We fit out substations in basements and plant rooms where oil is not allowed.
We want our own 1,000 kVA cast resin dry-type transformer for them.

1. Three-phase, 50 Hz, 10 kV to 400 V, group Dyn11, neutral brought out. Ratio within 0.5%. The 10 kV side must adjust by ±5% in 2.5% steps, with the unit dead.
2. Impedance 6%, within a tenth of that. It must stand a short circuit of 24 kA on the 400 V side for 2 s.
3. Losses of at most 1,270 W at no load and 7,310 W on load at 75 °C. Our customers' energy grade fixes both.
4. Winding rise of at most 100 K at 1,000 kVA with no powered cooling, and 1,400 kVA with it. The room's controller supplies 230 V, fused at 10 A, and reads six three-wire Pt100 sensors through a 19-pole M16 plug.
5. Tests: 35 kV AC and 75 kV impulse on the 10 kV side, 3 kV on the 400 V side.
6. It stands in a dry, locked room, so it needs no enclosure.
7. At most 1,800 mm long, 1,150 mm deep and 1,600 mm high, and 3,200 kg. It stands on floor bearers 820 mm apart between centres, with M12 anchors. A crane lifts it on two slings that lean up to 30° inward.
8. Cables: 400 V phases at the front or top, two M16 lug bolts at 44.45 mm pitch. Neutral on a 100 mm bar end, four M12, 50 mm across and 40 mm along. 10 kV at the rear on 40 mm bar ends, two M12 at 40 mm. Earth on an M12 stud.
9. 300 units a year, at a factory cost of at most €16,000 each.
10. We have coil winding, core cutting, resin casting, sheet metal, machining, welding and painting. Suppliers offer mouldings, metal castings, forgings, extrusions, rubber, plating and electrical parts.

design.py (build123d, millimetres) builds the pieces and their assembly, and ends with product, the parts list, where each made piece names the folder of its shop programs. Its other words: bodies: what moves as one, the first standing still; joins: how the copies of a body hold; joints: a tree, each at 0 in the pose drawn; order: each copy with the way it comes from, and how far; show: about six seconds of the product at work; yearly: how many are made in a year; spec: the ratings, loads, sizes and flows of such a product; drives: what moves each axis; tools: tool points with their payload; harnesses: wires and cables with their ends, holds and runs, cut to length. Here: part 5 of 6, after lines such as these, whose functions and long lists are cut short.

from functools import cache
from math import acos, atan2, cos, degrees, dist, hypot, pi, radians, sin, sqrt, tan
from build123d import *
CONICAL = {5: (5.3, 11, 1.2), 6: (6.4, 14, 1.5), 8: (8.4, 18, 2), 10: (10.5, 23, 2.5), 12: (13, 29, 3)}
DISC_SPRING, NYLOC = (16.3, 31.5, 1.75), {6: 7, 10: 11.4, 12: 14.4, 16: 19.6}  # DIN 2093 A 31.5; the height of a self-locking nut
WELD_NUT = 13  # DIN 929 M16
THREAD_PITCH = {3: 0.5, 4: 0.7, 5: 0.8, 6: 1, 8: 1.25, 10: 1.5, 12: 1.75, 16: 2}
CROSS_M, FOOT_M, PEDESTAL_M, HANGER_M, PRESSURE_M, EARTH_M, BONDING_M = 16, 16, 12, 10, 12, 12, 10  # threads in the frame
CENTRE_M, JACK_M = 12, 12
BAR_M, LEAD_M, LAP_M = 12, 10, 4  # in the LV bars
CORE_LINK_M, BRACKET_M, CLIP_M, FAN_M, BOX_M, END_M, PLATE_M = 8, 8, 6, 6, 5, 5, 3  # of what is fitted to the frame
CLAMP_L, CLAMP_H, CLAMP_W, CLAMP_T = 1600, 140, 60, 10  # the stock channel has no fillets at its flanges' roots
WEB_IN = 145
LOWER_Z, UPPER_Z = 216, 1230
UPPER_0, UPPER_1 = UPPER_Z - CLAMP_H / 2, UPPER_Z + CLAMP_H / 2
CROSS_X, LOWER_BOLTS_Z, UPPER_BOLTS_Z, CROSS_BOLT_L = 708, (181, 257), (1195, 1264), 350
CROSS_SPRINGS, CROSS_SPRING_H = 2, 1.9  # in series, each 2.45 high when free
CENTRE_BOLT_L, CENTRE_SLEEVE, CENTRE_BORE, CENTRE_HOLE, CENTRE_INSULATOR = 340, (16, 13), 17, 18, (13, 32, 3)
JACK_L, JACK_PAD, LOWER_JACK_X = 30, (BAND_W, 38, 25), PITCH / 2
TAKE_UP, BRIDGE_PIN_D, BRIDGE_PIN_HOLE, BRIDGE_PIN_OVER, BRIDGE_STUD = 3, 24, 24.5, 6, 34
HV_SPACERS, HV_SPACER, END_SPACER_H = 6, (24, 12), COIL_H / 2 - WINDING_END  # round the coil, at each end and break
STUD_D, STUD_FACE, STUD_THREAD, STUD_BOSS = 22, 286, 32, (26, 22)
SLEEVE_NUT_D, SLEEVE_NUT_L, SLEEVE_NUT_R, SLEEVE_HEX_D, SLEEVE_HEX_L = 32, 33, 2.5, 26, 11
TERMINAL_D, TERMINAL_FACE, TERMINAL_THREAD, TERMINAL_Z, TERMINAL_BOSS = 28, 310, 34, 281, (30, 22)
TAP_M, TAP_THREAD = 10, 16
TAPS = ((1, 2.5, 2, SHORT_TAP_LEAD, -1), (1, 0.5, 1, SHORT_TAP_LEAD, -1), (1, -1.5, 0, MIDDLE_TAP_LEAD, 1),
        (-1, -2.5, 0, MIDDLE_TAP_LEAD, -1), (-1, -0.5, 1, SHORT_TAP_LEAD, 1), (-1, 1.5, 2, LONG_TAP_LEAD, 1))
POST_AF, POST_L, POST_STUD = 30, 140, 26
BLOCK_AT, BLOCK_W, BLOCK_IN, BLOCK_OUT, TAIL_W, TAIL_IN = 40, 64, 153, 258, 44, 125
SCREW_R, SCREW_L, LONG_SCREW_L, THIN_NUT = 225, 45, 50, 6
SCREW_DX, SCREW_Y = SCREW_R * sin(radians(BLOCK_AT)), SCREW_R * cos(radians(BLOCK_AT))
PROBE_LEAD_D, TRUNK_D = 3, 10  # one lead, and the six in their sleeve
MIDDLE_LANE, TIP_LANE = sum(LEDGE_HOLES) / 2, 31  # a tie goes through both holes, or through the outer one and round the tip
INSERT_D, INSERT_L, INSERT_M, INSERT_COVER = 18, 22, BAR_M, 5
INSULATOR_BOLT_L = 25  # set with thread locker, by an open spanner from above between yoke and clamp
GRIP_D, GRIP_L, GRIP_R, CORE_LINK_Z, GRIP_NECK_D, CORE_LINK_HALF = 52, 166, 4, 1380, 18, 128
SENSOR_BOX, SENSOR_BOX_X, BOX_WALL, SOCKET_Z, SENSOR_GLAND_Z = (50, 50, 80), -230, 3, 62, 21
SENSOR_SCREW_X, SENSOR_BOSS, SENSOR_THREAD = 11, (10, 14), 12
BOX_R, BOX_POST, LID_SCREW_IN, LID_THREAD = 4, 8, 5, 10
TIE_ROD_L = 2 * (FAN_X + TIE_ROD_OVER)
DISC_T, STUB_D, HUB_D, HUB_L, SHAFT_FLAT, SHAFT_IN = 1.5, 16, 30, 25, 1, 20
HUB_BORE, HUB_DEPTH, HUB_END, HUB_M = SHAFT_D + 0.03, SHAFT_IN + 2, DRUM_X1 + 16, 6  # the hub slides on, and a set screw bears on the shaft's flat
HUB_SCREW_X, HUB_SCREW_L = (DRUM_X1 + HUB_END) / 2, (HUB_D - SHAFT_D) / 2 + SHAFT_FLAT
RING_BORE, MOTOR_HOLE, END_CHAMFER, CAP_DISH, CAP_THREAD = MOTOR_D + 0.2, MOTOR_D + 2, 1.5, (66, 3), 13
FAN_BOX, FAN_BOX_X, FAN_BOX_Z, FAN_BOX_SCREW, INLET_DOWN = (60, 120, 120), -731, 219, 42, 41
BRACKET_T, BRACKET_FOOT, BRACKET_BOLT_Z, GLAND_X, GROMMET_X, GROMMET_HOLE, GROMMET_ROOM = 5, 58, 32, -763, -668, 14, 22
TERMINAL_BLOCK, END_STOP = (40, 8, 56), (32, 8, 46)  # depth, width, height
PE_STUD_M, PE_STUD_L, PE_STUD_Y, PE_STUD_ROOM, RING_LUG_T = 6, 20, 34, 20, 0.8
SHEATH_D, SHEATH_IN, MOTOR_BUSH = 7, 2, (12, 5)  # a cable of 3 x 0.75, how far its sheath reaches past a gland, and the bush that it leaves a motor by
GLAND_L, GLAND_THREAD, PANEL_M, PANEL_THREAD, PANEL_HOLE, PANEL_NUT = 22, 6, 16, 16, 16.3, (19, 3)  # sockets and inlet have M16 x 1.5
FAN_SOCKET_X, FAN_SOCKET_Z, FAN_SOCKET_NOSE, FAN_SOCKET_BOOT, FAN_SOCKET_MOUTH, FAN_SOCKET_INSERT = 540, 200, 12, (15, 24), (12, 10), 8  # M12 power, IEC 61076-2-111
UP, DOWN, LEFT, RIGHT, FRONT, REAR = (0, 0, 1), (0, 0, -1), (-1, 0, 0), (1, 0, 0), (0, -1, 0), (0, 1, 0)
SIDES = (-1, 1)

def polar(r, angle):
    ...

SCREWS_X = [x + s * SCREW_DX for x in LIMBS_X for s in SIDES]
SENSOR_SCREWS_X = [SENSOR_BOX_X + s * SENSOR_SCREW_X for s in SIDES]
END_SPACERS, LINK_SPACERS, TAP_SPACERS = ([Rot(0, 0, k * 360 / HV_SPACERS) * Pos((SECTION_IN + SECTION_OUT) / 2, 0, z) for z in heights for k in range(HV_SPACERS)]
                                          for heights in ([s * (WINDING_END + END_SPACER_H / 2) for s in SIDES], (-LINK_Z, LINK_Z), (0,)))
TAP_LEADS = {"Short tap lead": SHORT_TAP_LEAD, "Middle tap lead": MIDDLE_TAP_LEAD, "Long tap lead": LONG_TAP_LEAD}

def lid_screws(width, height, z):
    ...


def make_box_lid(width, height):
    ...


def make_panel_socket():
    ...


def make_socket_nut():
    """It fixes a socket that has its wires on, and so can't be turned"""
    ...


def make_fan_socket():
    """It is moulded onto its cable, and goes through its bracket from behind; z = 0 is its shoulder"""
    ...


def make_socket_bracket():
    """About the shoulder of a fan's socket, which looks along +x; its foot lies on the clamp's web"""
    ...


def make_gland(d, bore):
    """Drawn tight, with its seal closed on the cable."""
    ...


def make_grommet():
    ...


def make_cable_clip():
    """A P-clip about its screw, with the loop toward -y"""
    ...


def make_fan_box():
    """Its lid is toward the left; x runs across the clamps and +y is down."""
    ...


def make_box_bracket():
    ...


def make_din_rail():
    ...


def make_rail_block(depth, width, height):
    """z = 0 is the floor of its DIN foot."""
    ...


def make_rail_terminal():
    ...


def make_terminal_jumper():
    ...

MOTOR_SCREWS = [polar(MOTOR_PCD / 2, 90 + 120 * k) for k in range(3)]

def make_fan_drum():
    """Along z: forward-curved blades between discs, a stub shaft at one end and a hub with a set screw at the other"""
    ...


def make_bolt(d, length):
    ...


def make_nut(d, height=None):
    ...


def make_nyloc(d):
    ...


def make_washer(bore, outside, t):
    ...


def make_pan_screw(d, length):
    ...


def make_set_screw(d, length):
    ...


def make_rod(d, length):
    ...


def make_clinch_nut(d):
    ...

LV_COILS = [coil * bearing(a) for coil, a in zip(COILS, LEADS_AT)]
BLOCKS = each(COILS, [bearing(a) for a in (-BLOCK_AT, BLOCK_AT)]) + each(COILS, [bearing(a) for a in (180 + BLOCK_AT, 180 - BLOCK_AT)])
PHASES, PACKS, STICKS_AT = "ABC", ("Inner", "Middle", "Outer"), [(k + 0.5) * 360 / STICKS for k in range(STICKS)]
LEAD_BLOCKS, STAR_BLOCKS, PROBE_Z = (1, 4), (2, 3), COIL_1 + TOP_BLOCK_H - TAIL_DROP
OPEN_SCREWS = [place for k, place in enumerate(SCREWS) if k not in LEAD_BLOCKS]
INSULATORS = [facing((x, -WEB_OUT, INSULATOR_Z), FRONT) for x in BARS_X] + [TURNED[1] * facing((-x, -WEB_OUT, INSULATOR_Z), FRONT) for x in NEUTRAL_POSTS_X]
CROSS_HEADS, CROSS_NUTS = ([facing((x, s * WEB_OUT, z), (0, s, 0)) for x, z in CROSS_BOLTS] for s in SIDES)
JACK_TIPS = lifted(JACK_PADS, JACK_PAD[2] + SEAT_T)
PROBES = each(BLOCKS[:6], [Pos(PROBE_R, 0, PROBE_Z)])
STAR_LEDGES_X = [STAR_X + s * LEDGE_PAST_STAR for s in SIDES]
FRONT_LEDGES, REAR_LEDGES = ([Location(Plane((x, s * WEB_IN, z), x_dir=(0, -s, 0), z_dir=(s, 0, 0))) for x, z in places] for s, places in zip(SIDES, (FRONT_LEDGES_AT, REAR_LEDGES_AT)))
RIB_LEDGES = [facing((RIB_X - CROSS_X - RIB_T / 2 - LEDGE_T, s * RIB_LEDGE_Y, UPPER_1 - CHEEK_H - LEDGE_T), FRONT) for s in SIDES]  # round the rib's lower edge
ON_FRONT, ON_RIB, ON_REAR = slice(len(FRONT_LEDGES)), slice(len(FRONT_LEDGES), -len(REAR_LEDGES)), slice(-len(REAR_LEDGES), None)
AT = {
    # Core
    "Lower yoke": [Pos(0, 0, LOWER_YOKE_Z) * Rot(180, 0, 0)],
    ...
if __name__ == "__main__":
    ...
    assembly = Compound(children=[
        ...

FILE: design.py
        *[at * make_fan_drum() for at in AT["Fan drum"]],  # Fan drum
        *[at * make_set_screw(HUB_M, HUB_SCREW_L) for at in AT["Hub screw"]],  # Hub screw
        *[at * make_washer(*CONICAL[END_M]) for at in AT["End washer"]],  # End washer
        *[at * make_pan_screw(END_M, 25) for at in AT["End screw"]],  # End screw
        *[at * make_pan_screw(4.8, 13) for at in AT["Case screw"]],  # Case screw
        *[at * make_pan_screw(END_M, 6) for at in AT["Fan earth screw"]],  # Fan earth screw
        *[at * make_rod(FAN_M, TIE_ROD_L) for at in AT["Fan tie rod"]],  # Fan tie rod
        *[at * make_nyloc(FAN_M) for at in AT["Tie rod nut"]],  # Tie rod nut
        *[at * make_clinch_nut(FAN_M) for at in AT["Clinch nut"]],  # Clinch nut
        *[at * make_clinch_nut(END_M) for at in AT["Earth clinch nut"]],  # Earth clinch nut
        *[at * make_washer(*CONICAL[FAN_M]) for at in AT["Fan washer"]],  # Fan washer
        *[at * make_bolt(FAN_M, 12) for at in AT["Fan screw"]],  # Fan screw
        *[at * make_box_bracket() for at in AT["Box bracket"]],  # Box bracket
        *[at * make_bolt(BRACKET_M, 16) for at in AT["Bracket bolt"]],  # Bracket bolt
        *[at * make_bolt(PE_STUD_M, PE_STUD_L) for at in AT["Earth stud"]],  # Earth stud
        *[at * make_washer(*CONICAL[PE_STUD_M]) for at in AT["Earth stud washer"]],  # Earth stud washer
        *[at * make_nut(PE_STUD_M) for at in AT["Earth stud nut"]],  # Earth stud nut
        *[at * make_fan_box() for at in AT["Fan box"]],  # Fan box
        *[at * make_box_lid(*FAN_BOX[1:]) for at in AT["Fan box lid"]],  # Fan box lid

        *[at * make_din_rail() for at in AT["DIN rail"]],  # DIN rail
        *[at * make_pan_screw(BOX_M, 10) for at in AT["Rail screw"]],  # Rail screw
        *[at * make_rail_terminal() for at in AT["Fuse terminal"]],  # Fuse terminal
        *[at * make_rail_terminal() for at in AT["Neutral terminal"]],  # Neutral terminal
        *[at * make_rail_terminal() for at in AT["Earth terminal"]],  # Earth terminal
        *[at * make_rail_block(*END_STOP) for at in AT["End stop"]],  # End stop
        *[at * make_terminal_jumper() for at in AT["Terminal jumper"]],  # Terminal jumper
        *[at * make_gland(16, SHEATH_D) for at in AT["Fan gland"]],  # Fan gland
        *[at * make_panel_socket() for at in AT["Mains inlet"]],  # Mains inlet
        *[at * make_grommet() for at in AT["Grommet"]],  # Grommet
        *[at * make_cable_clip() for at in AT["Cable clip"]],  # Cable clip
        *[at * make_bolt(CLIP_M, 12) for at in AT["Clip bolt"]],  # Clip bolt
        *[at * make_socket_bracket() for at in AT["Socket bracket"]],  # Socket bracket
        *[at * make_bolt(CLIP_M, 10) for at in AT["Socket bracket bolt"]],  # Socket bracket bolt
        *[at * make_fan_socket() for at in AT["Fan socket"]],  # Fan socket
        *[at * make_socket_nut() for at in AT["Socket nut"]],  # Socket nut
    ])

# ---------------------------------------------------------------- product

STEEL, STAINLESS, GALVANISED, ALUMINIUM = "mild steel S235", "stainless steel 304", "galvanised steel DX51D", "aluminium 6061-T6"
CORE_STEEL, WINDING, COPPER, BRASS = "grain-oriented electrical steel", "copper winding", "copper ETP", "brass C360"
EPOXY, TAPE, G10 = "cast epoxy", "insulation winding", "G10 laminate"
BLUE, BLACK, SILVER, TIN = "#0b4c9c paint", "#1b1b1d paint", "#d4d6d8 paint", "tin"
RED, WHITE, IVORY, AMBER, GREY = "#d01c1c plastic", "#f0f0ee plastic", "#e8e2cc plastic", "#b8a060 plastic", "#b4b6b8 plastic"
MOTOR = "fan motor 230 V 75 W 1400 rpm with capacitor and thermal cut-out, lead 3 x 0.75 with M12 power plug"


def thread(d, pitch, start, end, male=False):
    return {"male": male, "d": d, "pitch": pitch, "from": list(start), "to": list(end)}


def lid_threads(width, height, depth):
    return [thread(3, 0.5, p, (*p[:2], p[2] - LID_THREAD)) for p in lid_screws(width, height, depth - BOX_WALL)]


def wall_thread(d, point, way):
    return thread(d, 1.5, point, Vector(point) - Vector(way) * BOX_WALL)


def spring_washer(name, bore, outside, t):
    return bought(name, material="spring steel", finish="zinc steel", grams=round(0.00785 * pi / 4 * (outside**2 - bore**2) * t, 1))


def conical(d):
    return spring_washer(f"conical spring washer DIN 6796 for M{d}", *CONICAL[d])


def long_bolt(d, length, grade, **more):
    """DIN 931: the thread is 2 d + 25 long."""
    return bought(f"hexagon bolt DIN 931 M{d} x {length}, {grade}", threads=[thread(d, THREAD_PITCH[d], (0, 0, 2 * d + 25 - length), (0, 0, -length), True)], **more)


SENSOR_BOX_THREADS = [
    *lid_threads(SENSOR_BOX[0], SENSOR_BOX[2], SENSOR_BOX[1]),
    *[thread(5, 0.8, *[(x - SENSOR_BOX_X, SENSOR_BOX[2] / 2 - deep, SENSOR_BOX[1] / 2) for deep in (0, SENSOR_THREAD)]) for x in SENSOR_SCREWS_X],
    wall_thread(20, (-SENSOR_BOX[0] / 2, SENSOR_BOX[2] / 2 - SENSOR_GLAND_Z, SENSOR_BOX[1] / 2), LEFT)]
FAN_BOX_THREADS = [
    *lid_threads(*FAN_BOX[1:], FAN_BOX[0]),
    *[wall_thread(16, (way[0] * FAN_BOX[1] / 2, down, FAN_BOX_X - GLAND_X), way) for way, down in ((LEFT, 0), (RIGHT, 0), (LEFT, INLET_DOWN))]]

# Threads in made pieces
THREADS = {
    **{name: [thread(12, 1.75, *[(x, s * (SCREW_Y - WEB_IN), z - UPPER_Z) for z in (UPPER_0, UPPER_0 + CLAMP_T)]) for x in SCREWS_X]
       for name, s in zip(("Upper front clamp", "Upper rear clamp"), SIDES)},
    "Bridge pin": [thread(16, 2, (0, 0, 0), (0, 0, BRIDGE_STUD), True)],
    "Link stud": [thread(16, 2, (0, 0, 0), (0, 0, STUD_THREAD), True)],
    "Line terminal": [thread(16, 2, (0, 0, 0), (0, 0, TERMINAL_THREAD), True)],
    "Sleeve nut": [thread(16, 2, (0, 0, 0), (0, 0, SLEEVE_NUT_L))],
    "Delta post": [thread(16, 2, (0, 0, 0), (0, 0, STUD_THREAD)), thread(16, 2, (0, 0, POST_L), (0, 0, POST_L + POST_STUD), True)],
}


def made(name, material, finish):
    threads = {"threads": THREADS[name]} if name in THREADS else {}
    return {name: {"folder": name.lower().replace(" ", "_"), "material": material, "finish": finish, **threads}}


def bought(name, **more):
    return {"bought": name, **more}


PIECES = {
    **made("Lower yoke", CORE_STEEL, BLACK),
    **made("Upper yoke", CORE_STEEL, BLACK),
    **made("Outer limb", CORE_STEEL, BLACK),
    **made("Centre limb", CORE_STEEL, BLACK),
    **made("Yoke cap", EPOXY, "#38393b plastic"),
    "Cap tape": bought("self-adhesive polyester insulating tape 50 x 0.5", material="PET", finish="#c8c6bc plastic", grams=8),
    **made("Yoke band", TAPE, "#8a6a2c plastic"),
    **made("Lower yoke band", TAPE, "#202020 plastic"),
    **made("Limb band", TAPE, AMBER),
    **made("Limb stick", "pultruded GRP", IVORY),
    **made("Tie strip", G10, "#202020 plastic"),
    **made("Centre tie strip", G10, "#202020 plastic"),
    **made("Tie plate", STEEL, BLUE),
    **made("Tie pin", STAINLESS, BLUE),
    **made("Centre pin", STAINLESS, BLUE),
    **made("Yoke spacer", "GPO-3 laminate", "#7a1c16 plastic"),
    **made("Jack pad", "GPO-3 laminate", "#7a1c16 plastic"),
    **made("Yoke pad", EPOXY, "#38393b plastic"),
    **made("Lower shield", G10, "#202020 plastic"),
    **made("Upper shield", G10, "#202020 plastic"),
    **made("Lower front clamp", STEEL, BLUE),
    **made("Lower rear clamp", STEEL, BLUE),
    **made("Upper front clamp", STEEL, BLUE),
    **made("Upper rear clamp", STEEL, BLUE),
    "Painted cross bolt": long_bolt(CROSS_M, CROSS_BOLT_L, "class 8.8", material="bolt steel 23MnB4", finish=BLUE, grams=585),
    "Cross bolt": long_bolt(CROSS_M, CROSS_BOLT_L, "A2-70", material=STAINLESS, finish="stainless steel", grams=595),
    "Painted cross washer": bought("ISO7089 M16", finish=BLUE),
    "Cross washer": bought("ISO7089 M16"),
    "Cross spring": spring_washer("disc spring DIN 2093 A 31.5", *DISC_SPRING),
    "Cross nut": bought("ISO7040 M16"),
    **made("Centre sleeve", "pultruded GRP", IVORY),
    **made("Centre insulator", G10, AMBER),
    "Heavy washer": bought("heavy washer DIN 7349 for M12", material=STAINLESS, finish="stainless steel", grams=27),
    "Centre spring": conical(CENTRE_M),
    "Centre bolt": long_bolt(CENTRE_M, CENTRE_BOLT_L, "A2-70", material=STAINLESS, finish="stainless steel", grams=320),
    "Centre washer": bought("ISO7089 M12", finish=BLUE),
    "Centre nut": bought("ISO7040 M12", finish=BLUE),
    "Jack screw": bought(f"ISO4017 M{JACK_M}x{JACK_L}", finish=BLUE),
    "Jack nut": bought("ISO4035 M12", finish=BLUE),
    # The neutral's current passes between the upper clamps, so bridges, bolts and tie pins are non-magnetic
    **made("Bridge plate", STAINLESS, BLUE),
    **made("Bridge rib", STAINLESS, BLUE),
    **made("Bridge cheek", STAINLESS, BLUE),
    **made("Pin cheek", STAINLESS, BLUE),
    **made("Bridge pin", STAINLESS, "stainless steel"),
    **made("Lifting lug", STAINLESS, BLUE),
    "Bridge bolt": bought("ISO4017 M16x30", finish=BLUE),
    "Bridge washer": bought("ISO7089 M16", finish=BLUE),
    **made("Earth pad", STEEL, BLUE),
    "Earth bolt": bought("ISO4017 M12x40"),
    "Earth washer": conical(EARTH_M),
    "Earth nut": bought("ISO4032 M12"),
    **made("Earth bar", COPPER, TIN),
    "Earth bar bolt": bought("ISO4017 M12x35"),
    "Earth bar washer": conical(EARTH_M),
    "Earth bar nut": bought("ISO4032 M12"),
    "Bonding washer": bought("ISO7089 M10"),
    "Bonding screw": bought("ISO4017 M10x16"),
    "Test seal": bought("self-adhesive round label 24", material="PVC", finish="#d8e090 plastic", grams=0.25),
    "Data plate": bought("data plate 69 x 72", material="aluminium 5052-H32", finish=SILVER, grams=13),
    "Rating plate": bought("rating plate 139 x 62, marked 2,830 kg", material="aluminium 5052-H32", finish=SILVER, grams=23),
    "Plate screw": bought("ISO7045 M3x6"),
    **made("Foot sole", STEEL, BLUE),
    **made("Foot channel", STEEL, BLUE),
    **made("Pedestal", STEEL, BLUE),
    "Pedestal bolt": bought("ISO4017 M12x30"),
    "Pedestal washer": conical(PEDESTAL_M),
    "Foot stud": bought("ISO4017 M16x30"),
    "Foot washer": bought("ISO7089 M16"),
    "Foot nut": bought("ISO4032 M16"),
    **made("Fan shelf", STEEL, BLUE),
    **made("Shelf saddle", STEEL, BLUE),
    "Saddle washer": bought("ISO7089 M16", finish=BLUE),
    "Saddle bolt": bought("ISO4017 M16x30", finish=BLUE),  # set with thread locker
    "Saddle nut": bought("hexagon weld nut DIN 929 M16", material="cold-heading steel C10C", finish=BLUE, grams=30, threads=[thread(16, 2, (0, 0, 0), (0, 0, WELD_NUT))]),
    **made("Shelf hanger", STEEL, BLUE),
    "Hanger bolt": bought("ISO4017 M10x55"),
    "Hanger nut": bought("ISO7040 M10"),
    **made("LV former", TAPE, IVORY),
    **made("Inner foil pack", WINDING, "copper"),
    **made("Middle foil pack", WINDING, "copper"),
    **made("Outer foil pack", WINDING, "copper"),
    **made("Inner edge strip", TAPE, RED),
    **made("Middle edge strip", TAPE, RED),
    **made("Outer edge strip", TAPE, RED),
    **made("Duct stick", "pultruded GRP", IVORY),
    **made("Probe tube", "pultruded GRP", IVORY),
    **made("LV wrap", TAPE, IVORY),
    **made("Barrier", TAPE, WHITE),
    **made("Finish lead A", COPPER, "#a01414 plastic"),
    **made("Finish lead C", COPPER, "#a01414 plastic"),
    **made("Neutral lead A", COPPER, "#202020 plastic"),
    **made("Neutral lead C", COPPER, "#202020 plastic"),
    **made("Lead barrier", G10, "#202020 plastic"),
    **made("Star lead", COPPER, "#202020 plastic"),
    **made("Phase bar A", COPPER, "#f2c500 plastic"),
    **made("Phase bar B", COPPER, "#00a873 plastic"),
    **made("Phase bar C", COPPER, "#d81a1a plastic"),
    **made("Upright terminal", COPPER, TIN),
    **made("Flat terminal", COPPER, TIN),
    "Terminal bolt": bought("ISO4017 M12x40"),
    "Lap screw": bought("ISO7045 M4x16", finish="brass"),
    "Sense screw": bought("ISO7045 M4x8"),
    "Bar bolt": bought("ISO4017 M12x30"),
    "Bar washer": conical(BAR_M),
    **made("Bar insulator", EPOXY, RED),
    **made("Insulator insert", BRASS, "brass"),
    "Insulator bolt": bought(f"ISO4017 M{INSERT_M}x{INSULATOR_BOLT_L}"),
    **made("Bar shim", "brass C260", "brass"),
    **made("Star link", COPPER, "#38393b plastic"),
    **made("Link wrap", TAPE, "#38393b plastic"),
    "Star bolt": bought("ISO4017 M10x35", finish=BLACK),  # the finished joints are varnished black with the yoke
    "Star washer": conical(LEAD_M) | {"finish": BLACK},
    "Star nut": bought("ISO4032 M10", finish=BLACK),
    **made("Star brace", "GPO-3 laminate", "#7a1c16 plastic"),
    **made("Yoke brace", "GPO-3 laminate", "#7a1c16 plastic"),
    **made("Neutral bar", COPPER, TIN),
    "Neutral bolt": bought("ISO4017 M12x40"),
    "Neutral washer": conical(BAR_M),
    "Neutral nut": bought("ISO4032 M12"),
    **made("HV body", EPOXY, RED),
    **made("Inner mesh", TAPE, AMBER),
    **made("Outer mesh", TAPE, AMBER),
    **made("End spacer", EPOXY, RED),
    **made("Link spacer", EPOXY, RED),
    **made("Tap spacer", EPOXY, RED),
    **made("HV end section", WINDING, "copper"),
    **made("HV inner section", WINDING, "copper"),
    **made("Link stud", BRASS, "nickel"),
    **made("Line terminal", BRASS, "nickel"),
    **made("Tap insert", BRASS, "nickel"),
    **made("Short tap lead", COPPER, "copper"),
    **made("Middle tap lead", COPPER, "copper"),
    **made("Long tap lead", COPPER, "copper"),
    **made("Line lead", COPPER, "copper"),
    **made("Link lead", COPPER, "copper"),
    **made("Series link", COPPER, "#c41818 plastic"),
    **made("Sleeve nut", BRASS, "#f0a040 paint"),
    **made("Stud collar", COPPER, "#c41818 paint"),
    "Link washer": spring_washer("disc spring DIN 2093 A 31.5", *DISC_SPRING),
    "Link nut": bought("ISO4032 M16"),
    **made("Tap bridge", COPPER, TIN),
    "Tap bolt": bought("ISO4017 M10x20"),
    "Tap washer": conical(TAP_M),
    **made("HV pad", COPPER, TIN),
    **made("Terminal washer", COPPER, TIN),
    **made("Short delta tube", COPPER, "#c41818 plastic"),
    **made("Long delta tube", COPPER, "#c41818 plastic"),
    **made("Delta post", BRASS, "nickel"),
    "Delta washer": spring_washer("disc spring DIN 2093 A 31.5", *DISC_SPRING),
    "Delta nut": bought("ISO4032 M16"),
    "Warning sign": bought("self-adhesive polyester warning sign 76 x 93, for 150 C", material="PET", finish="#f5dc00 plastic", grams=2),
    **made("Lower block", EPOXY, RED),
    **made("Upper block", EPOXY, RED),
    **made("Lead block A", EPOXY, RED),
    **made("Lead block C", EPOXY, RED),
    **made("Block pad", "silicone", "#a01414 plastic"),
    **made("Outer pad", "silicone", "#a01414 plastic"),
    **made("Screw seat", STEEL, "zinc steel"),
    "Pressure screw": bought(f"ISO4017 M12x{SCREW_L}"),
    "Long pressure screw": bought(f"ISO4017 M12x{LONG_SCREW_L}"),
    "Locknut": bought("ISO4035 M12"),
    **made("Core tail", COPPER, TIN),
    "Tail bolt": bought("ISO4017 M8x16"),
    "Tail washer": conical(CORE_LINK_M),
    "Tail nut": bought("ISO4032 M8"),
    **made("Core strap", "brass C260", "brass"),
    **made("Bonding strap", COPPER, TIN),
    "Core link": bought(f"copper threaded rod M8 x {2 * CORE_LINK_HALF}", material=COPPER, finish="copper", grams=92, threads=[thread(8, 1.25, (0, 0, 0), (0, 0, -2 * CORE_LINK_HALF), True)]),
    **made("Core link grip", EPOXY, "#1c1c1e plastic"),
    **made("Core link stand", G10, WHITE),
    "Core link nut": bought("ISO4032 M8", finish="brass"),
    "Stand bolt": bought("ISO4017 M8x25"),
    "Bonding bolt": bought("ISO4017 M8x12"),
    "Probe": bought("Pt100 temperature probe 5 x 250, insulated for 3 kV, with screened three-core PTFE lead", material="stainless steel 304", finish="stainless steel", grams=30),
    **made("Lead ledge", "pultruded GRP", IVORY),
    "Sensor box": bought("junction box 50 x 50 x 80", material="PC V0", finish="#2c2e30 plastic", grams=60, threads=SENSOR_BOX_THREADS),
    "Sensor box lid": bought("lid of junction box 50 x 50 x 80", material="PC V0", finish="#2c2e30 plastic", grams=15),
    "Sensor socket": bought("panel socket M16, 19 poles, 60 V 1 A, solder cups", material="PA6-GF30 V0", finish="#2fa060 plastic", grams=12, threads=[thread(PANEL_M, 1.5, (0, 0, 0), (0, 0, -PANEL_THREAD), True)]),
    "Sensor gland": bought("cable gland M20 x 1.5, grips 6 to 12, for 150 C", material="PVDF", finish="#2c2e30 plastic", grams=10, threads=[thread(20, 1.5, (0, 0, 0), (0, 0, -GLAND_THREAD), True)]),
    "Sensor box screw": bought("ISO7045 M5x20"),
    "Lid screw": bought("ISO7045 M3x10"),
    **made("Motor end plate", GALVANISED, "zinc steel"),
    **made("Bearing end plate", GALVANISED, "zinc steel"),
    **made("Fan lid", STAINLESS, "stainless steel"),
    **made("Lid mesh", STAINLESS, "stainless steel"),
    **made("Fan scroll", GALVANISED, "zinc steel"),
    **made("Fan tongue", STAINLESS, "stainless steel"),
    **made("Fan guard", STAINLESS, "stainless steel"),
    **made("Guard stay", STAINLESS, "stainless steel"),
    "Fan label": bought("self-adhesive warning label 58 x 58", material="PVC", finish=WHITE, grams=2),
    **made("End ring", ALUMINIUM, "#6f9c88 paint"),
    **made("Bearing housing", ALUMINIUM, "#303234 paint"),
    "Bearing outer ring": bought("BEARING 6001"),
    "Bearing inner ring": bought("BEARING 6001"),
    "Motor case": bought(MOTOR, material="aluminium A380", finish="#303234 paint", grams=2100, threads=[thread(5, 0.8, (*p, 0), (*p, CAP_THREAD)) for p in MOTOR_SCREWS]),
    "Motor shaft": bought(MOTOR, material="steel C45", finish="steel", grams=105),
    "Fan drum": bought("cross-flow impeller 100 x 1145", material="aluminium 5052-H32", finish="#3a3c3e paint", grams=1100,
                       threads=[thread(HUB_M, 1, *[(d / 2, 0, HUB_SCREW_X) for d in (HUB_D, HUB_BORE)])]),
    "Hub screw": bought(f"ISO4026 M{HUB_M}x{HUB_SCREW_L:g}"),
    "End washer": conical(END_M),
    "End screw": bought("ISO7045 M5x25"),
    "Case screw": bought("TAPPING 4.8x13"),
    "Fan earth screw": bought("ISO7045 M5x6", finish="#6f9c88 paint"),
    "Fan tie rod": bought(f"ROD M6x{TIE_ROD_L}"),
    "Tie rod nut": bought("ISO7040 M6"),
    "Clinch nut": bought("CLINCH M6"),
    "Earth clinch nut": bought("CLINCH M5"),
    "Fan washer": conical(FAN_M),
    "Fan screw": bought("ISO4017 M6x12"),
    **made("Box bracket", STEEL, BLUE),
    "Bracket bolt": bought("ISO4017 M8x16"),
    "Earth stud": bought(f"ISO4017 M{PE_STUD_M}x{PE_STUD_L}"),
    "Earth stud washer": conical(PE_STUD_M),
    "Earth stud nut": bought(f"ISO4032 M{PE_STUD_M}"),
    "Fan box": bought("terminal box 120 x 120 x 60", material="PC V0", finish=GREY, grams=165, threads=FAN_BOX_THREADS),
    "Fan box lid": bought("lid of terminal box 120 x 120 x 60", material="PC V0", finish=GREY, grams=50),
    "DIN rail": bought("DIN rail 35 x 7.5 x 100", material=GALVANISED, finish="zinc steel", grams=35),
    "Rail screw": bought("ISO7045 M5x10"),
    "Fuse terminal": bought("rail terminal with fuse 5 x 20, 250 V 2 A", material="PA6-GF30 V0", finish="#2c2e30 plastic", grams=18),
    "Neutral terminal": bought("rail terminal 4 mm2, 500 V 32 A", material="PA6-GF30 V0", finish="#3070c0 plastic", grams=12),
    "Earth terminal": bought("rail earth terminal 4 mm2", material="PA6-GF30 V0", finish="#7ab030 plastic", grams=20),
    "End stop": bought("snap-on end stop for DIN rail 35", material="PA6-GF30 V0", finish=GREY, grams=10),
    "Terminal jumper": bought("insulated plug-in jumper for rail terminals, 2 poles at 8, 32 A", material=COPPER, finish="#c0281e plastic", grams=2),
    "Fan gland": bought("cable gland M16 x 1.5, grips 5 to 10", material="PA6", finish=GREY, grams=7, threads=[thread(16, 1.5, (0, 0, 0), (0, 0, -GLAND_THREAD), True)]),
    "Mains inlet": bought("panel mains inlet M16, 3 poles, 250 V 10 A, with leads of 1.5 mm2", material="PA6-GF30 V0", finish="#2c2e30 plastic", grams=12, threads=[thread(PANEL_M, 1.5, (0, 0, 0), (0, 0, -PANEL_THREAD), True)]),
    "Grommet": bought("grommet 6.5 x 14 for a wall of 10", material="rubber EPDM", finish="black rubber", grams=3),
    "Cable clip": bought("P-clip 7 for M6, DIN 3016, cushioned", material=STAINLESS, finish="stainless steel", grams=6),
    "Clip bolt": bought("ISO4017 M6x12"),
    **made("Socket bracket", GALVANISED, "zinc steel"),
    "Socket bracket bolt": bought("ISO4017 M6x10"),  # like the clips' bolts, set with thread locker
    "Fan socket": bought("panel socket M12 power, S-coded, 2 poles and earth, 630 V 12 A, with moulded-on cable", material=BRASS, finish="nickel", grams=25,
                         threads=[thread(PANEL_M, 1.5, (0, 0, 0), (0, 0, FAN_SOCKET_NOSE), True)]),
    "Socket nut": bought("locknut M16 x 1.5", material=BRASS, finish="nickel", grams=3, threads=[thread(PANEL_M, 1.5, (0, 0, 0), (0, 0, PANEL_NUT[1]))]),
}

ALL = slice(None)


def copies(name, pick=ALL):
    names = [f"{name}-{k + 1}" for k in range(len(AT[name]))]
    return names[pick] if isinstance(pick, slice) else [names[k] for k in pick]


def share(name, k, of):
    """The k-th of so many equal lots of a piece's copies."""
    count = len(AT[name]) // of
    return slice(k * count, (k + 1) * count)


def joined(name, other, how, pick=ALL, among=ALL):
    """Joins each copy of a piece to the nearest copy of another."""
    place = lambda copy: AT[copy.rpartition("-")[0]][int(copy.rpartition("-")[2]) - 1].position
    return [[a, min(copies(other, among), key=lambda b: (place(a) - place(b)).length), how] for a in copies(name, pick)]


def per_coil(name, other, how, pick=ALL):
    """Joins copies to the one copy of another piece that the same coil has."""
    return [[a, f"{other}-{k + 1}", how] for k in range(3) for a in copies(name, share(name, k, 3))[pick]]


DUCT_STICKS = len(AT["Duct stick"]) // 6
LIMBS = ("Outer limb-1", "Centre limb-1", "Outer limb-2")
START_LEADS = ("Neutral lead A-1", "Star lead-1", "Neutral lead C-1")
PHASE_BARS = ("Phase bar A-1", "Phase bar B-1", "Phase bar C-1")
FINISH_LEADS = ("Finish lead A-1", PHASE_BARS[1], "Finish lead C-1")
UPPER_BLOCKS = copies("Upper block")
for index, block in zip(LEAD_BLOCKS, ("Lead block A-1", "Lead block C-1")):
    UPPER_BLOCKS.insert(index, block)
INNER_PAD_ON = dict(zip(copies("Lower block") + copies("Upper block"), copies("Block pad")))
OUTER_PAD_ON = dict(zip(copies("Lower block") + UPPER_BLOCKS, copies("Outer pad")))
JACK_SEATS, BLOCK_SEATS = slice(len(JACK_TIPS)), slice(len(JACK_TIPS), None)
CLAMPS = ("Lower front clamp-1", "Lower rear clamp-1", "Upper front clamp-1", "Upper rear clamp-1")
END_PLATES = ("Bearing end plate-1", "Motor end plate-1", "Bearing end plate-2", "Motor end plate-2")
ON_RAIL = ("Fuse terminal", "Neutral terminal", "Earth terminal", "End stop")
SPACERS = ("End spacer", "Link spacer", "Tap spacer")
CAST_IN = ("Inner mesh", "Outer mesh", *SPACERS, "HV end section", "HV inner section", "Link stud", "Line terminal", "Tap insert", *TAP_LEADS, "Line lead", "Link lead")

JOINS = [
    # The yokes' sheets are laced into the limbs', clamped, and sealed with resin
    *[[limb, yoke, "glue"] for limb in LIMBS for yoke in ("Lower yoke-1", "Upper yoke-1")],
    # The bands are glass tape that cures on the core, and what lies under or on them is bonded with epoxy
    *joined("Tie strip", "Outer limb", "glue"),
    *joined("Centre tie strip", "Centre limb", "glue"),
    *[[band, LIMBS[k // 3], "glue"] for k, band in enumerate(copies("Limb band"))],
    *[[stick, band, "glue"] for k in range(3) for stick in copies("Limb stick", share("Limb stick", k, 3)) for band in copies("Limb band", share("Limb band", k, 3))],
    *joined("Tie strip", "Tie plate", "glue"),
    *joined("Centre tie strip", "Tie plate", "glue"),
    *joined("Yoke cap", "Upper yoke", "glue"),
    *joined("Cap tape", "Yoke cap", "glue"),
    *joined("Yoke band", "Upper yoke", "glue"),
    *joined("Lower yoke band", "Lower yoke", "glue"),
    *joined("Jack pad", "Lower yoke", "glue", share("Jack pad", 0, 2)),
    *joined("Jack pad", "Yoke band", "glue", share("Jack pad", 1, 2)),
    *joined("Screw seat", "Jack pad", "glue", JACK_SEATS),
    *joined("Star brace", "Upper front clamp", "glue"),
    *joined("Yoke brace", "Upper yoke", "glue"),
    # The frame is MAG welded, the stainless tie pins with 309L wire, and then painted
    *[[pin, CLAMPS[k // 2], "weld"] for k, pin in enumerate(copies("Tie pin"))],
    *[[pin, clamp, "weld"] for pin, clamp in zip(copies("Centre pin"), CLAMPS)],
    *[[spacer, CLAMPS[min(k // 2, 3)], "glue"] for k, spacer in enumerate(copies("Yoke spacer"))],
    *joined("Lower shield", "Lower rear clamp", "glue"),
    *joined("Upper shield", "Upper rear clamp", "glue"),
    *[join for name, pick in (("Upper front clamp", ON_FRONT), ("Bridge rib", ON_RIB), ("Upper rear clamp", ON_REAR)) for join in joined("Lead ledge", name, "glue", pick)],
    *joined("Earth pad", "Lower front clamp", "weld"),
    *joined("Test seal", "Upper front clamp", "glue"),
    *joined("Foot channel", "Foot sole", "weld"),
    *joined("Pedestal", "Foot channel", "weld"),
    *joined("Saddle nut", "Foot channel", "weld"),
    *joined("Yoke pad", "Foot channel", "glue"),
    *joined("Yoke pad", "Lower yoke", "glue"),
    *[[saddle, f"Fan shelf-{k // 2 + 1}", "weld"] for k, saddle in enumerate(copies("Shelf saddle"))],
    *[[hanger, f"Fan shelf-{k // 2 + 1}", "weld"] for k, hanger in enumerate(copies("Shelf hanger"))],
    *[join for name in ("Bridge rib", "Bridge cheek", "Pin cheek", "Lifting lug") for join in joined(name, "Bridge plate", "weld")],
    *[join for cheek in ("Bridge cheek", "Pin cheek") for join in joined("Bridge rib", cheek, "weld")],
    *joined("Bridge pin", "Pin cheek", "weld"),
    *per_coil("LV former", "Inner foil pack", "glue"),
    *per_coil("Inner edge strip", "LV former", "glue"),
    *[join for pack in PACKS for join in per_coil(f"{pack} edge strip", f"{pack} foil pack", "glue")],
    *per_coil("Duct stick", "Inner foil pack", "glue", slice(DUCT_STICKS)),
    *per_coil("Duct stick", "Middle foil pack", "glue", slice(DUCT_STICKS, None)),
    *per_coil("Probe tube", "Inner foil pack", "glue"),
    *[join for pack in PACKS[::2] for join in per_coil("Middle foil pack", f"{pack} foil pack", "glue")],
    *per_coil("LV wrap", "Outer foil pack", "glue"),
    *[[barrier, lead, "glue"] for barrier, lead in zip(copies("Lead barrier"), START_LEADS[::2])],
    *joined("Link wrap", "Star link", "glue"),
    *[[lead, pack, "weld"] for lead, pack in zip(START_LEADS + FINISH_LEADS, copies("Inner foil pack") + copies("Outer foil pack"))],
    *[[bar, lead, "solder"] for bar, lead in zip(PHASE_BARS[::2], FINISH_LEADS[::2])],
    # An HV coil's sections lie between two prepreg meshes, its spacers are stuck on, its studs and leads are brazed on, and all is cast in
    *[join for name in ("HV end section", "HV inner section") for mesh in ("Inner mesh", "Outer mesh") for join in per_coil(name, mesh, "glue")],
    *[join for name, kind in zip(SPACERS, ("end", "inner", "inner")) for join in joined(name, f"HV {kind} section", "glue")],
    *[[f"HV body-{k + 1}", insert, "overmould"] for k in range(3) for name in CAST_IN for insert in copies(name, share(name, k, 3))],
    *[[f"Link lead-{4 * k + stud}", f"HV {kind} section-{2 * k + section}", "solder"]
      for k in range(3) for stud, kind, section in ((1, "inner", 1), (2, "end", 2), (3, "end", 1), (4, "inner", 2))],
    *[[lead, other, "solder"] for name, others in (("Link lead", "Link stud"), ("Line lead", "Line terminal"), ("Line lead", "HV end section"))
      for lead, other in zip(copies(name), copies(others))],
    *[[lead, f"HV inner section-{2 * k + 1 + (tap[0] > 0)}", "solder"] for k in range(3) for name, reach in TAP_LEADS.items()
      for lead, tap in zip(copies(name, share(name, k, 3)), [tap for tap in TAPS if tap[3] == reach])],
    *[join for name in TAP_LEADS for join in joined(name, "Tap insert", "solder")],
    *[[f"Bar insulator-{k // 3 + 1}", insert, "overmould"] for k, insert in enumerate(copies("Insulator insert"))],
    *joined("Core link grip", "Core link", "overmould"),
    *joined("Warning sign", "HV body", "glue"),
    # A barrier's foot is bedded in silicone on its lower blocks, and its head is free to grow
    *[[copies("Barrier")[k // 2 % 3], block, "glue"] for k, block in enumerate(copies("Lower block"))],
    *[[pad, block, "press"] for block, pad in (*INNER_PAD_ON.items(), *OUTER_PAD_ON.items())],
    # A probe is gripped by its block's pad, or held in its tube by a dab of silicone
    *[[probe, INNER_PAD_ON[block], "press"] if block in INNER_PAD_ON else [probe, pocket, "glue"] for probe, block, pocket in zip(copies("Probe"), UPPER_BLOCKS, copies("Probe tube"))],
    # Fans; the tongue is spot welded, and the mesh tacked along its long edges
    *joined("Fan tongue", "Fan lid", "weld"),
    *joined("Lid mesh", "Fan lid", "weld"),
    *joined("Fan label", "Fan guard", "glue"),
    *[[nut, plate, "press"] for k, plate in enumerate(END_PLATES) for name in ("Clinch nut", "Earth clinch nut") for nut in copies(name, share(name, k, 4))],
    *joined("Bearing inner ring", "Fan drum", "press"),
    *[join for name in ON_RAIL for join in joined(name, "DIN rail", "snap")],
    # A jumper's pins are pushed into the sprung shafts of its two terminals
    *[[jumper, terminal, "press"] for jumper, name in zip(copies("Terminal jumper"), ON_RAIL) for terminal in copies(name)],
]


def put(name, way=UP, travel=60, pick=ALL):
    return {"put": copies(name, pick), "from": way, "travel": travel}


def moved(name, *path, pick=ALL):
    return {"put": copies(name, pick), "path": path}


def in_place(name, how, pick=ALL):
    return {"put": copies(name, pick), "in_place": how}


def axial(name, travel, pick=ALL, *then):
    """Steps that bring copies in along their own axes; those that lie alike go together. then: further moves, outward from where that one begins."""
    lots = {}
    for copy in copies(name, pick):
        axis = AT[name][int(copy.rpartition("-")[2]) - 1].z_axis.direction
        lots.setdefault(tuple(round(v * travel, 2) + 0 for v in axis), []).append(copy)
    return [{"put": lot, "path": [way, *then]} for way, lot in lots.items()]


def aside(name, steps, *path):
    """A group that is built aside, and its way in."""
    return [{"group": name, "steps": steps}, {"put": ["@" + name], "path": path}]


def by(way, travel):
    return [v * travel for v in way]


ROUND_BAR = (by(RIGHT, 80), by(FRONT, 80))  # the way out from behind a phase bar


def clamp_steps(k, *more):
    inward, mine = (REAR, FRONT)[k % 2], [2 * k, 2 * k + 1]
    return [{"put": [CLAMPS[k]]}, put("Tie pin", inward, pick=mine), put("Centre pin", inward, pick=[k]), *axial("Jack nut", 60, mine), *axial("Jack screw", 60, mine),
            *more, put("Yoke spacer", inward, pick=mine)]


def jack_steps(k):
    """The pads and seats on yoke k."""
    return [step for name in ("Jack pad", "Screw seat") for step in axial(name, 30, share("Jack pad", k, 2))]


def sprung_steps(*nuts):
    """Washer, springs and nut of those places among the sprung nuts."""
    springs = [step for i in range(CROSS_SPRINGS) for step in axial("Cross spring", 80, [CROSS_SPRINGS * k + i for k in nuts])]
    return [*axial("Cross washer", 80, [len(CROSS_HEADS[2:]) + k for k in nuts]), *springs, *axial("Cross nut", 80, nuts)]


def centre_steps(k):
    rear = (("Centre sleeve", 360), ("Centre insulator", 40), ("Heavy washer", 40), ("Centre spring", 40), ("Centre bolt", 400))
    return [*[step for name, travel in rear for step in axial(name, travel, [k])],
            *[step for name in ("Centre washer", "Centre nut") for step in axial(name, 22, [k], *ROUND_BAR)]]


def foot_steps(k):
    mine = lambda name: share(name, k, 2)
    studs = [moved("Foot stud", by(DOWN, 34), by(way, 130), pick=[2 * k + i]) for i, way in enumerate((FRONT, REAR))]
    nuts = [n for n, place in enumerate(AT["Saddle nut"]) if (place.position.X > 0) == k]
    return [put("Foot channel", pick=[k]), put("Saddle nut", DOWN, 80, nuts), put("Foot sole", DOWN, pick=[k]), put("Pedestal", pick=mine("Pedestal")), put("Yoke pad", pick=[k]),
            *studs, put("Foot washer", pick=mine("Foot washer")), put("Foot nut", pick=mine("Foot nut"))]


def hv_steps(k):
    mine = lambda name: share(name, k, 3)
    spacers = [{"put": [copy for name in SPACERS for copy in copies(name, mine(name))[i::HV_SPACERS]], "from": list(place.x_axis.direction), "travel": 60}
               for i, place in enumerate(TAP_SPACERS)]
    return [*[in_place(name, "wound", mine(name)) for name in ("Inner mesh", "HV end section", "HV inner section")],
            *[put(name, REAR, pick=mine(name)) for name in (*reversed(TAP_LEADS), "Line lead", "Tap insert", "Line terminal")],
            *[put(name, FRONT, pick=mine(name)) for name in ("Link lead", "Link stud")], *spacers, in_place("Outer mesh", "wound", [k]), in_place("HV body", "poured", [k])]

def lv_steps(k):
    """A lead is welded to the foil's end on the winder's table, away from the coil."""
    outward = by(LV_COILS[k].x_axis.direction, 100)
    finish = [{"put": [PHASE_BARS[k]], "path": [outward]}] if k == 1 else aside(
        f"lead {k + 1}", [{"put": [FINISH_LEADS[k]]}, {"put": [PHASE_BARS[k]], "from": FRONT, "travel": 60}], outward)
    edges = lambda pack: in_place(f"{pack} edge strip", "wound", share(f"{pack} edge strip", k, 3))
    foil = lambda pack: in_place(f"{pack} foil pack", "wound", [k])
    sticks = lambda duct: put("Duct stick", DOWN, 750, share("Duct stick", 2 * k + duct, 6))
    return [in_place("LV former", "wound", [k]), {"put": [START_LEADS[k]], "from": UP, "travel": 750}, foil("Inner"), edges("Inner"),
            sticks(0), put("Probe tube", UP, 200, share("Probe tube", k, 3)), foil("Middle"), edges("Middle"), sticks(1), foil("Outer"),
            *finish, edges("Outer"), in_place("LV wrap", "wound", [k]), *([] if k == 1 else axial("Lead barrier", 30, [k // 2]))]


def block_steps(block, under, swing=0):
    """A block with its pads. One that lies under a lead or bar is lowered so many degrees further round its coil, and slides to its place."""
    pads = [{"put": [pads[block]], "from": under, "travel": 30} for pads in (INNER_PAD_ON, OUTER_PAD_ON) if block in pads]
    group, way_in = aside(block.lower(), [{"put": [block]}, *pads], by(UP, 1100))
    if swing:
        way_in["turn"] = {"at": list(BLOCKS[UPPER_BLOCKS.index(block)].position), "axis": UP if swing > 0 else DOWN, "angle": abs(swing)}
    return [group, way_in]


def bridge_steps(k):
    return [put("Bridge plate", pick=[k]), put("Bridge rib", DOWN, 80, share("Bridge rib", k, 2)), put("Bridge cheek", DOWN, 80, [k]), put("Pin cheek", DOWN, 80, [k]),
            *axial("Bridge pin", 80, [k]), put("Lifting lug", pick=[k])]


def fan_steps(k):
    mine, motor_way, bearing_way = lambda name: share(name, k, 2), (RIGHT, LEFT)[k], (LEFT, RIGHT)[k]

    def end(e, plate, way, *cap):
        return [put(plate, pick=[k]), put("Clinch nut", UP, 10, share("Clinch nut", 2 * k + e, 4)), *axial("Earth clinch nut", 10, [2 * k + e]),
                put("End ring", way, pick=[2 * k + e]), *cap,
                *[step for name in ("End washer", "End screw") for step in axial(name, 100, share(name, 2 * k + e, 4))]]

    pair = lambda a, b, way: {"put": [f"{a}-{k + 1}", f"{b}-{k + 1}"], "from": way, "travel": 200}
    return [*end(1, "Motor end plate", motor_way, pair("Motor case", "Motor shaft", motor_way)),
            *aside(f"rotor {k + 1}", [put("Fan drum", pick=[k]), pair("Bearing outer ring", "Bearing inner ring", bearing_way)], by(bearing_way, 200)),
            *axial("Hub screw", 100, [k]), put("Fan scroll", bearing_way, 1400, [k]), put("Fan guard", bearing_way, 1400, [k]),
            *aside(f"lid {k + 1}", [put("Fan lid", pick=[k]), put("Fan tongue", DOWN, pick=[k]), put("Lid mesh", pick=[k])], by(bearing_way, 1400)),
            *aside(f"bearing end {k + 1}", end(0, "Bearing end plate", bearing_way, put("Bearing housing", bearing_way, pick=[k])), by(bearing_way, 200)),
            *axial("Guard stay", 30, [k]), *axial("Case screw", 30, mine("Case screw")), *axial("Fan earth screw", 30, mine("Fan earth screw")),
            *axial("Fan tie rod", 1400, mine("Fan tie rod")), *axial("Tie rod nut", 30, mine("Tie rod nut")), *axial("Fan label", 30, [k])]


def shelf_steps(k):
    return [put("Fan shelf", pick=[k]), put("Shelf saddle", DOWN, pick=share("Shelf saddle", k, 2)), put("Shelf hanger", pick=share("Shelf hanger", k, 2))]


def insulator_steps(k):
    return [put("Insulator insert", pick=share("Insulator insert", k, len(INSULATORS))), in_place("Bar insulator", "poured", [k])]


OUTWARD = (FRONT, REAR)
OPEN_SIDES = (slice(4), slice(4, len(OPEN_SCREWS)))

ORDER = [
    # Core, lower clamps and feet. The core is stacked sheet by sheet on a tilting table, on the rear clamps, whose pins place the tie plates
    {"put": ["Lower yoke-1"]}, put("Outer limb", travel=300), put("Centre limb", travel=300),
    *axial("Tie strip", 60), *axial("Centre tie strip", 60), *axial("Tie plate", 60), in_place("Lower yoke band", "wound"), *jack_steps(0),
    *aside("lower front clamp", clamp_steps(0, put("Earth pad", FRONT, 80)), by(FRONT, 100)),
    *aside("lower rear clamp", clamp_steps(1, put("Lower shield", FRONT)), by(REAR, 100)),
    *axial("Painted cross washer", 80), *axial("Cross washer", 80, [0, 1]), *axial("Painted cross bolt", 420), *axial("Cross bolt", 420, [0, 1]),
    *sprung_steps(0, 1, 2, 3), *centre_steps(0),
    in_place("Limb band", "wound"), put("Limb stick", travel=1100),
    *[step for k in range(2) for step in aside(f"foot {k + 1}", foot_steps(k), by((LEFT, RIGHT)[k], 600))],
    *[step for k in range(2) for name, travel in (("Pedestal washer", 5), ("Pedestal bolt", 40)) for step in axial(name, travel, share(name, k, 2), by(OUTWARD[k], 60))],
    # Coils
    *[step for block in copies("Lower block") for step in block_steps(block, UP)],
    *[step for k in range(3) for step in aside(f"HV coil {k + 1}", hv_steps(k), by(UP, 1100))],
    put("Barrier", travel=1100),
    *aside("LV coil 2", lv_steps(1), by(UP, 1100)),
    *[step for k, s in zip(STAR_BLOCKS, SIDES) for step in block_steps(UPPER_BLOCKS[k], DOWN, s * (90 - BLOCK_AT))],
    *[step for k in (0, 2) for step in aside(f"LV coil {k + 1}", lv_steps(k), by(UP, 1100))],
    *[step for k, s in zip(LEAD_BLOCKS, SIDES) for step in block_steps(UPPER_BLOCKS[k], DOWN, s * BLOCK_AT)],
    *[step for k, block in enumerate(UPPER_BLOCKS) if k not in LEAD_BLOCKS + STAR_BLOCKS for step in block_steps(block, DOWN)],
    put("Screw seat", travel=300, pick=BLOCK_SEATS),
    # The star joints' bolts, like the bars', are tightened once the pressure screws have settled the coils
    *axial("Star washer", 40, [2, 3, 4, 5, 8, 9, 10, 11]), *axial("Star bolt", 60, slice(2, None)), *axial("Star nut", 40, slice(2, None)),
    # Upper yoke and clamps. The yoke is laced in sheet by sheet
    put("Upper yoke", travel=300), put("Core tail"), put("Yoke cap", travel=100), put("Cap tape"), in_place("Yoke band", "wound"), *jack_steps(1),
    *aside("upper front clamp", clamp_steps(2, *[put(name, FRONT) for name in ("Data plate", "Rating plate", "Plate screw", "Test seal")],
                                            put("Lead ledge", REAR, pick=ON_FRONT)), by(FRONT, 8), by(UP, 300)),
    *aside("upper rear clamp", clamp_steps(3, put("Upper shield", FRONT), put("Yoke spacer", FRONT, pick=[8]),
                                           *[step for k in range(2) for step in aside(f"lifting bridge {k + 1}", bridge_steps(k), by(FRONT, 100))],
                                           *sprung_steps(6, 7), put("Lead ledge", DOWN, pick=ON_RIB), put("Lead ledge", FRONT, pick=ON_REAR)), by(REAR, 8), by(UP, 300)),
    *axial("Bridge washer", 80), *axial("Bridge bolt", 80), *axial("Cross washer", 80, [2, 3]), *axial("Cross bolt", 420, [2, 3]), *sprung_steps(4, 5), *centre_steps(1),
    *[moved("Bonding washer", *ROUND_BAR, pick=share("Bonding washer", k, 2)) for k in range(2)], *axial("Bonding screw", 20, ALL, *ROUND_BAR),
    *[put(name, UP, 200, pick) for name in ("Star brace", "Yoke brace") for pick in ([0, 1], [2])],
    # Pressure screws
    *[step for way, pick in zip(OUTWARD, OPEN_SIDES) for step in (put("Locknut", way, 100, pick), moved("Pressure screw", by(UP, 40), by(way, 100), pick=pick))],
    *[step for k, way in enumerate((LEFT, RIGHT)) for step in (moved("Locknut", by(way, 60), by(FRONT, 100), pick=[len(OPEN_SCREWS) + k]),
                                                              moved("Long pressure screw", by(UP, 46), by(way, 60), by(FRONT, 100), pick=[k]))],
    # LV bars
    *[step for k in range(3) for step in aside(f"insulator {k + 1}", insulator_steps(k), by((RIGHT, RIGHT, LEFT)[k], 100), by(FRONT, 100))],
    *[step for k in (3, 4, 5) for step in aside(f"insulator {k + 1}", insulator_steps(k), by(REAR, 100))],
    *axial("Insulator bolt", 26, ALL, by(UP, 150)),
    put("Bar shim", travel=130), put("Probe", travel=420),
    # Earthing and the probes' box
    put("Earth bar", REAR, 100), *axial("Earth bar bolt", 40, ALL, by(REAR, 60)), *axial("Earth bar washer", 30), *axial("Earth bar nut", 30),
    *aside("core link", [put("Core link"), in_place("Core link grip", "poured"), *[put("Core link stand", way, pick=[i]) for i, way in enumerate((LEFT, RIGHT))], *axial("Core link nut", 40, [0, 1]),
                        put("Core strap", LEFT), put("Bonding strap", RIGHT), *axial("Core link nut", 40, [2, 3])], by(UP, 150)),
    *axial("Stand bolt", 30, ALL, by(REAR, 100)), put("Bonding bolt"), *axial("Tail bolt", 30), *axial("Tail washer", 15, ALL, by(UP, 60)), *axial("Tail nut", 13, ALL, by(UP, 60)),
    *aside("sensor box", [put("Sensor box"), *axial("Sensor gland", 30)], by(UP, 100)), *axial("Sensor box screw", 24, ALL, by(REAR, 100)),
    # The probes' leads are threaded through gland, nut and the socket's hole, and soldered outside the box; the lid goes on last
    *axial("Sensor socket", 30), *axial("Socket nut", 60, [2]), *axial("Sensor box lid", 30), *axial("Lid screw", 30, slice(4)),
    # Terminals and neutral
    put("Neutral bar", REAR), put("Upright terminal", FRONT), put("Flat terminal", UP, 100), put("Lap screw", FRONT), put("Sense screw", FRONT),
    *axial("Bar washer", 60), *axial("Terminal bolt", 60), *axial("Bar bolt", 60),
    *aside("star link", [put("Star link"), in_place("Link wrap", "wound")], by(UP, 200)), *axial("Star washer", 60, [0, 1]), *axial("Star bolt", 60, [0, 1]),
    *[step for name, travel, pick in (("Star washer", 15.5, [6, 7]), ("Star nut", 13, [0, 1])) for step in axial(name, travel, pick, by(LEFT, 80), by(UP, 100))],
    *axial("Neutral washer", 60, slice(2)), *axial("Neutral bolt", 60),
    *[step for name, travel, pick in (("Neutral washer", 22, slice(2, None)), ("Neutral nut", 19, ALL)) for step in axial(name, travel, pick, by(RIGHT, 60), by(REAR, 20), by(UP, 200))],
    # HV links
    *[step for name in ("Series link", "Stud collar", "Link washer", "Sleeve nut", "Link nut", "Warning sign", "Tap bridge", "Tap washer", "Tap bolt",
                        "HV pad", "Terminal washer", "Short delta tube", "Delta post", "Long delta tube", "Delta washer", "Delta nut") for step in axial(name, 60)],
    *axial("Earth bolt", 45, ALL, by(FRONT, 60)), *axial("Earth washer", 30), *axial("Earth nut", 30),
    # Fans and their terminal box
    *axial("Grommet", 40), *[put("Socket bracket", way, pick=[k]) for k, way in enumerate(OUTWARD)], *axial("Socket bracket bolt", 60),
    *aside("terminal box", [put("Box bracket"), *axial("Earth stud", 40), *axial("Earth stud nut", 40, [0]), *axial("Fan box", 80), *axial("DIN rail", 80), *axial("Rail screw", 80),
                           *axial("Fan gland", 60), *axial("Mains inlet", 60)], by(FRONT, 5), by(LEFT, 150)),
    *axial("Bracket bolt", 20, ALL, by(LEFT, 60)),
    *[put(name, LEFT, 80, [k]) for name in ON_RAIL for k in range(2)], put("Terminal jumper", LEFT), *axial("Earth stud washer", 80), *axial("Earth stud nut", 80, [1]),
    # The fans' cables are laid and clipped while the clamps' channels are still open
    *axial("Fan socket", -30), *axial("Socket nut", 30, [0, 1]), *axial("Cable clip", 60), *axial("Clip bolt", 60),
    put("Fan box lid", LEFT, 80), *axial("Lid screw", 30, slice(4, None)),
    *[step for k in range(2) for step in aside(f"shelf {k + 1}", shelf_steps(k), by(OUTWARD[k], 420))],
    *[put("Saddle washer", OUTWARD[k], 60, share("Saddle washer", k, 2)) for k in range(2)], *axial("Saddle bolt", 60),
    *[step for k in range(2) for step in axial("Hanger bolt", 58, share("Hanger bolt", k, 2), by(OUTWARD[k], 60))], *axial("Hanger nut", 30),
    *[step for k in range(2) for step in aside(f"fan {k + 1}", fan_steps(k), by(OUTWARD[k], 250))], *axial("Fan washer", 30), *axial("Fan screw", 30),
]


# ---------------------------------------------------------------- wiring

FAN_AMPS, PROBE_AMPS = 0.65, 0.001
FAN_NAMES, PROBE_NAMES = ("Front", "Rear"), [f"{phase}{k}" for phase in PHASES for k in (1, 2)]
FAN_CORES = (("L", "1", "brown", "Fuse terminal"), ("N", "3", "blue", "Neutral terminal"), ("PE", "PE", "green-yellow", "Earth terminal"))  # net, pin of an S-coded plug, colour, terminal
PROBE_CORES = (("a", "white"), ("b", "red"), ("c", "red"))  # IEC 60751: the two red cores share one end of the element
INLET_PIN_R, CUP_PITCH = 4, 2.4
SOLDER_CUPS = [polar(ring * CUP_PITCH, 60 * k / ring) for ring in (2, 1) for k in range(6 * ring)] + [(0, 0)]

# Free lengths
SLACK, CORNER_LENGTH, GLAND_RISE = 1, 138, 137  # between two holds in line; round a corner of the yoke; from the last tie into the gland
PROBE_LOOP, SOCKET_LOOP = 100, 95  # a probe rises with its hot coil; the sensor socket is drawn out of its box to be soldered
MOTOR_LEAD, SOCKET_TO_CLIP, CLIP_TO_GROMMET, GROMMET_TO_GLAND = 117, (137, 148), (150, 139), (146, 79)  # the pairs are front and rear
THROUGH_GLAND = GLAND_L / 2 + GLAND_THREAD + SHEATH_IN
CORE_TAILS, SUPPLY_TAILS = ((78, 94, 100), (88, 78, 100)), (41, 58, 78)  # L, N and PE in the terminal box; the earth core is the last to be pulled taut
EARTH_LINK = 64  # from an earth terminal to the stud
CORE_ARCHES, CORE_RISE_Y = ((6, 15), (12, 17), (0, 25)), 41  # each core arches so far beside and over the terminals' entries
TURN_R = 30  # of a fan's cable


def listed(vector):
    return [round(v, 2) + 0 for v in vector]


def spot(name, k, point):
    """A point of a piece, on its copy k."""
    return listed((AT[name][k] * Pos(*point)).position)


def end_on(name, k, kind, point, out, **more):
    return {"on": f"{name}-{k + 1}", "by": kind, "at": spot(name, k, point), "out": out, **more}


def held_by(name, k, point, along):
    return {"by": f"{name}-{k + 1}", "at": spot(name, k, point), "along": along}


def sheath_end(gland, k, along):
    return {"by": "strip", "at": spot(gland, k, (0, 0, -GLAND_THREAD - SHEATH_IN)), "along": along}


def ferrule(terminal, k, out):
    """In the top or the bottom of a rail terminal."""
    depth, _, height = TERMINAL_BLOCK
    return end_on(terminal, k, "ferrule", (0, -out[2] * height / 2, depth / 2), out)


def through(holds, names, slack=SLACK):
    """A run from hold to hold. Where two are set off from each other, it takes an S between them."""
    via = names[:1]
    for a, b in zip(names, names[1:]):
        chord, along = Vector(holds[b]["at"]) - Vector(holds[a]["at"]), holds[a]["along"]
        s_bend = chord.cross(Vector(along)).length ** 2 / chord.length / 6
        via += [round(chord.length + s_bend) + slack if along == holds[b]["along"] else CORNER_LENGTH, b]
    return via


def ledge_tie(k):
    """The bundle grows from right to left. Beside the star lead, and under the bridge, it lies at its ledge's tip."""
    ledge = AT["Lead ledge"][k]
    leads = sum(probe.position.X > ledge.position.X for probe in PROBES) if ledge in FRONT_LEDGES else len(PROBES)
    lane = TIP_LANE if ledge in RIB_LEDGES or ledge.position.X in STAR_LEDGES_X else MIDDLE_LANE
    along = LEFT if ledge in FRONT_LEDGES else REAR if ledge in RIB_LEDGES else RIGHT
    return {"tie": f"Lead ledge-{k + 1}", "at": spot("Lead ledge", k, (lane, -TRUNK_D / 2 * sqrt(leads / len(PROBES)), 0)), "along": along}
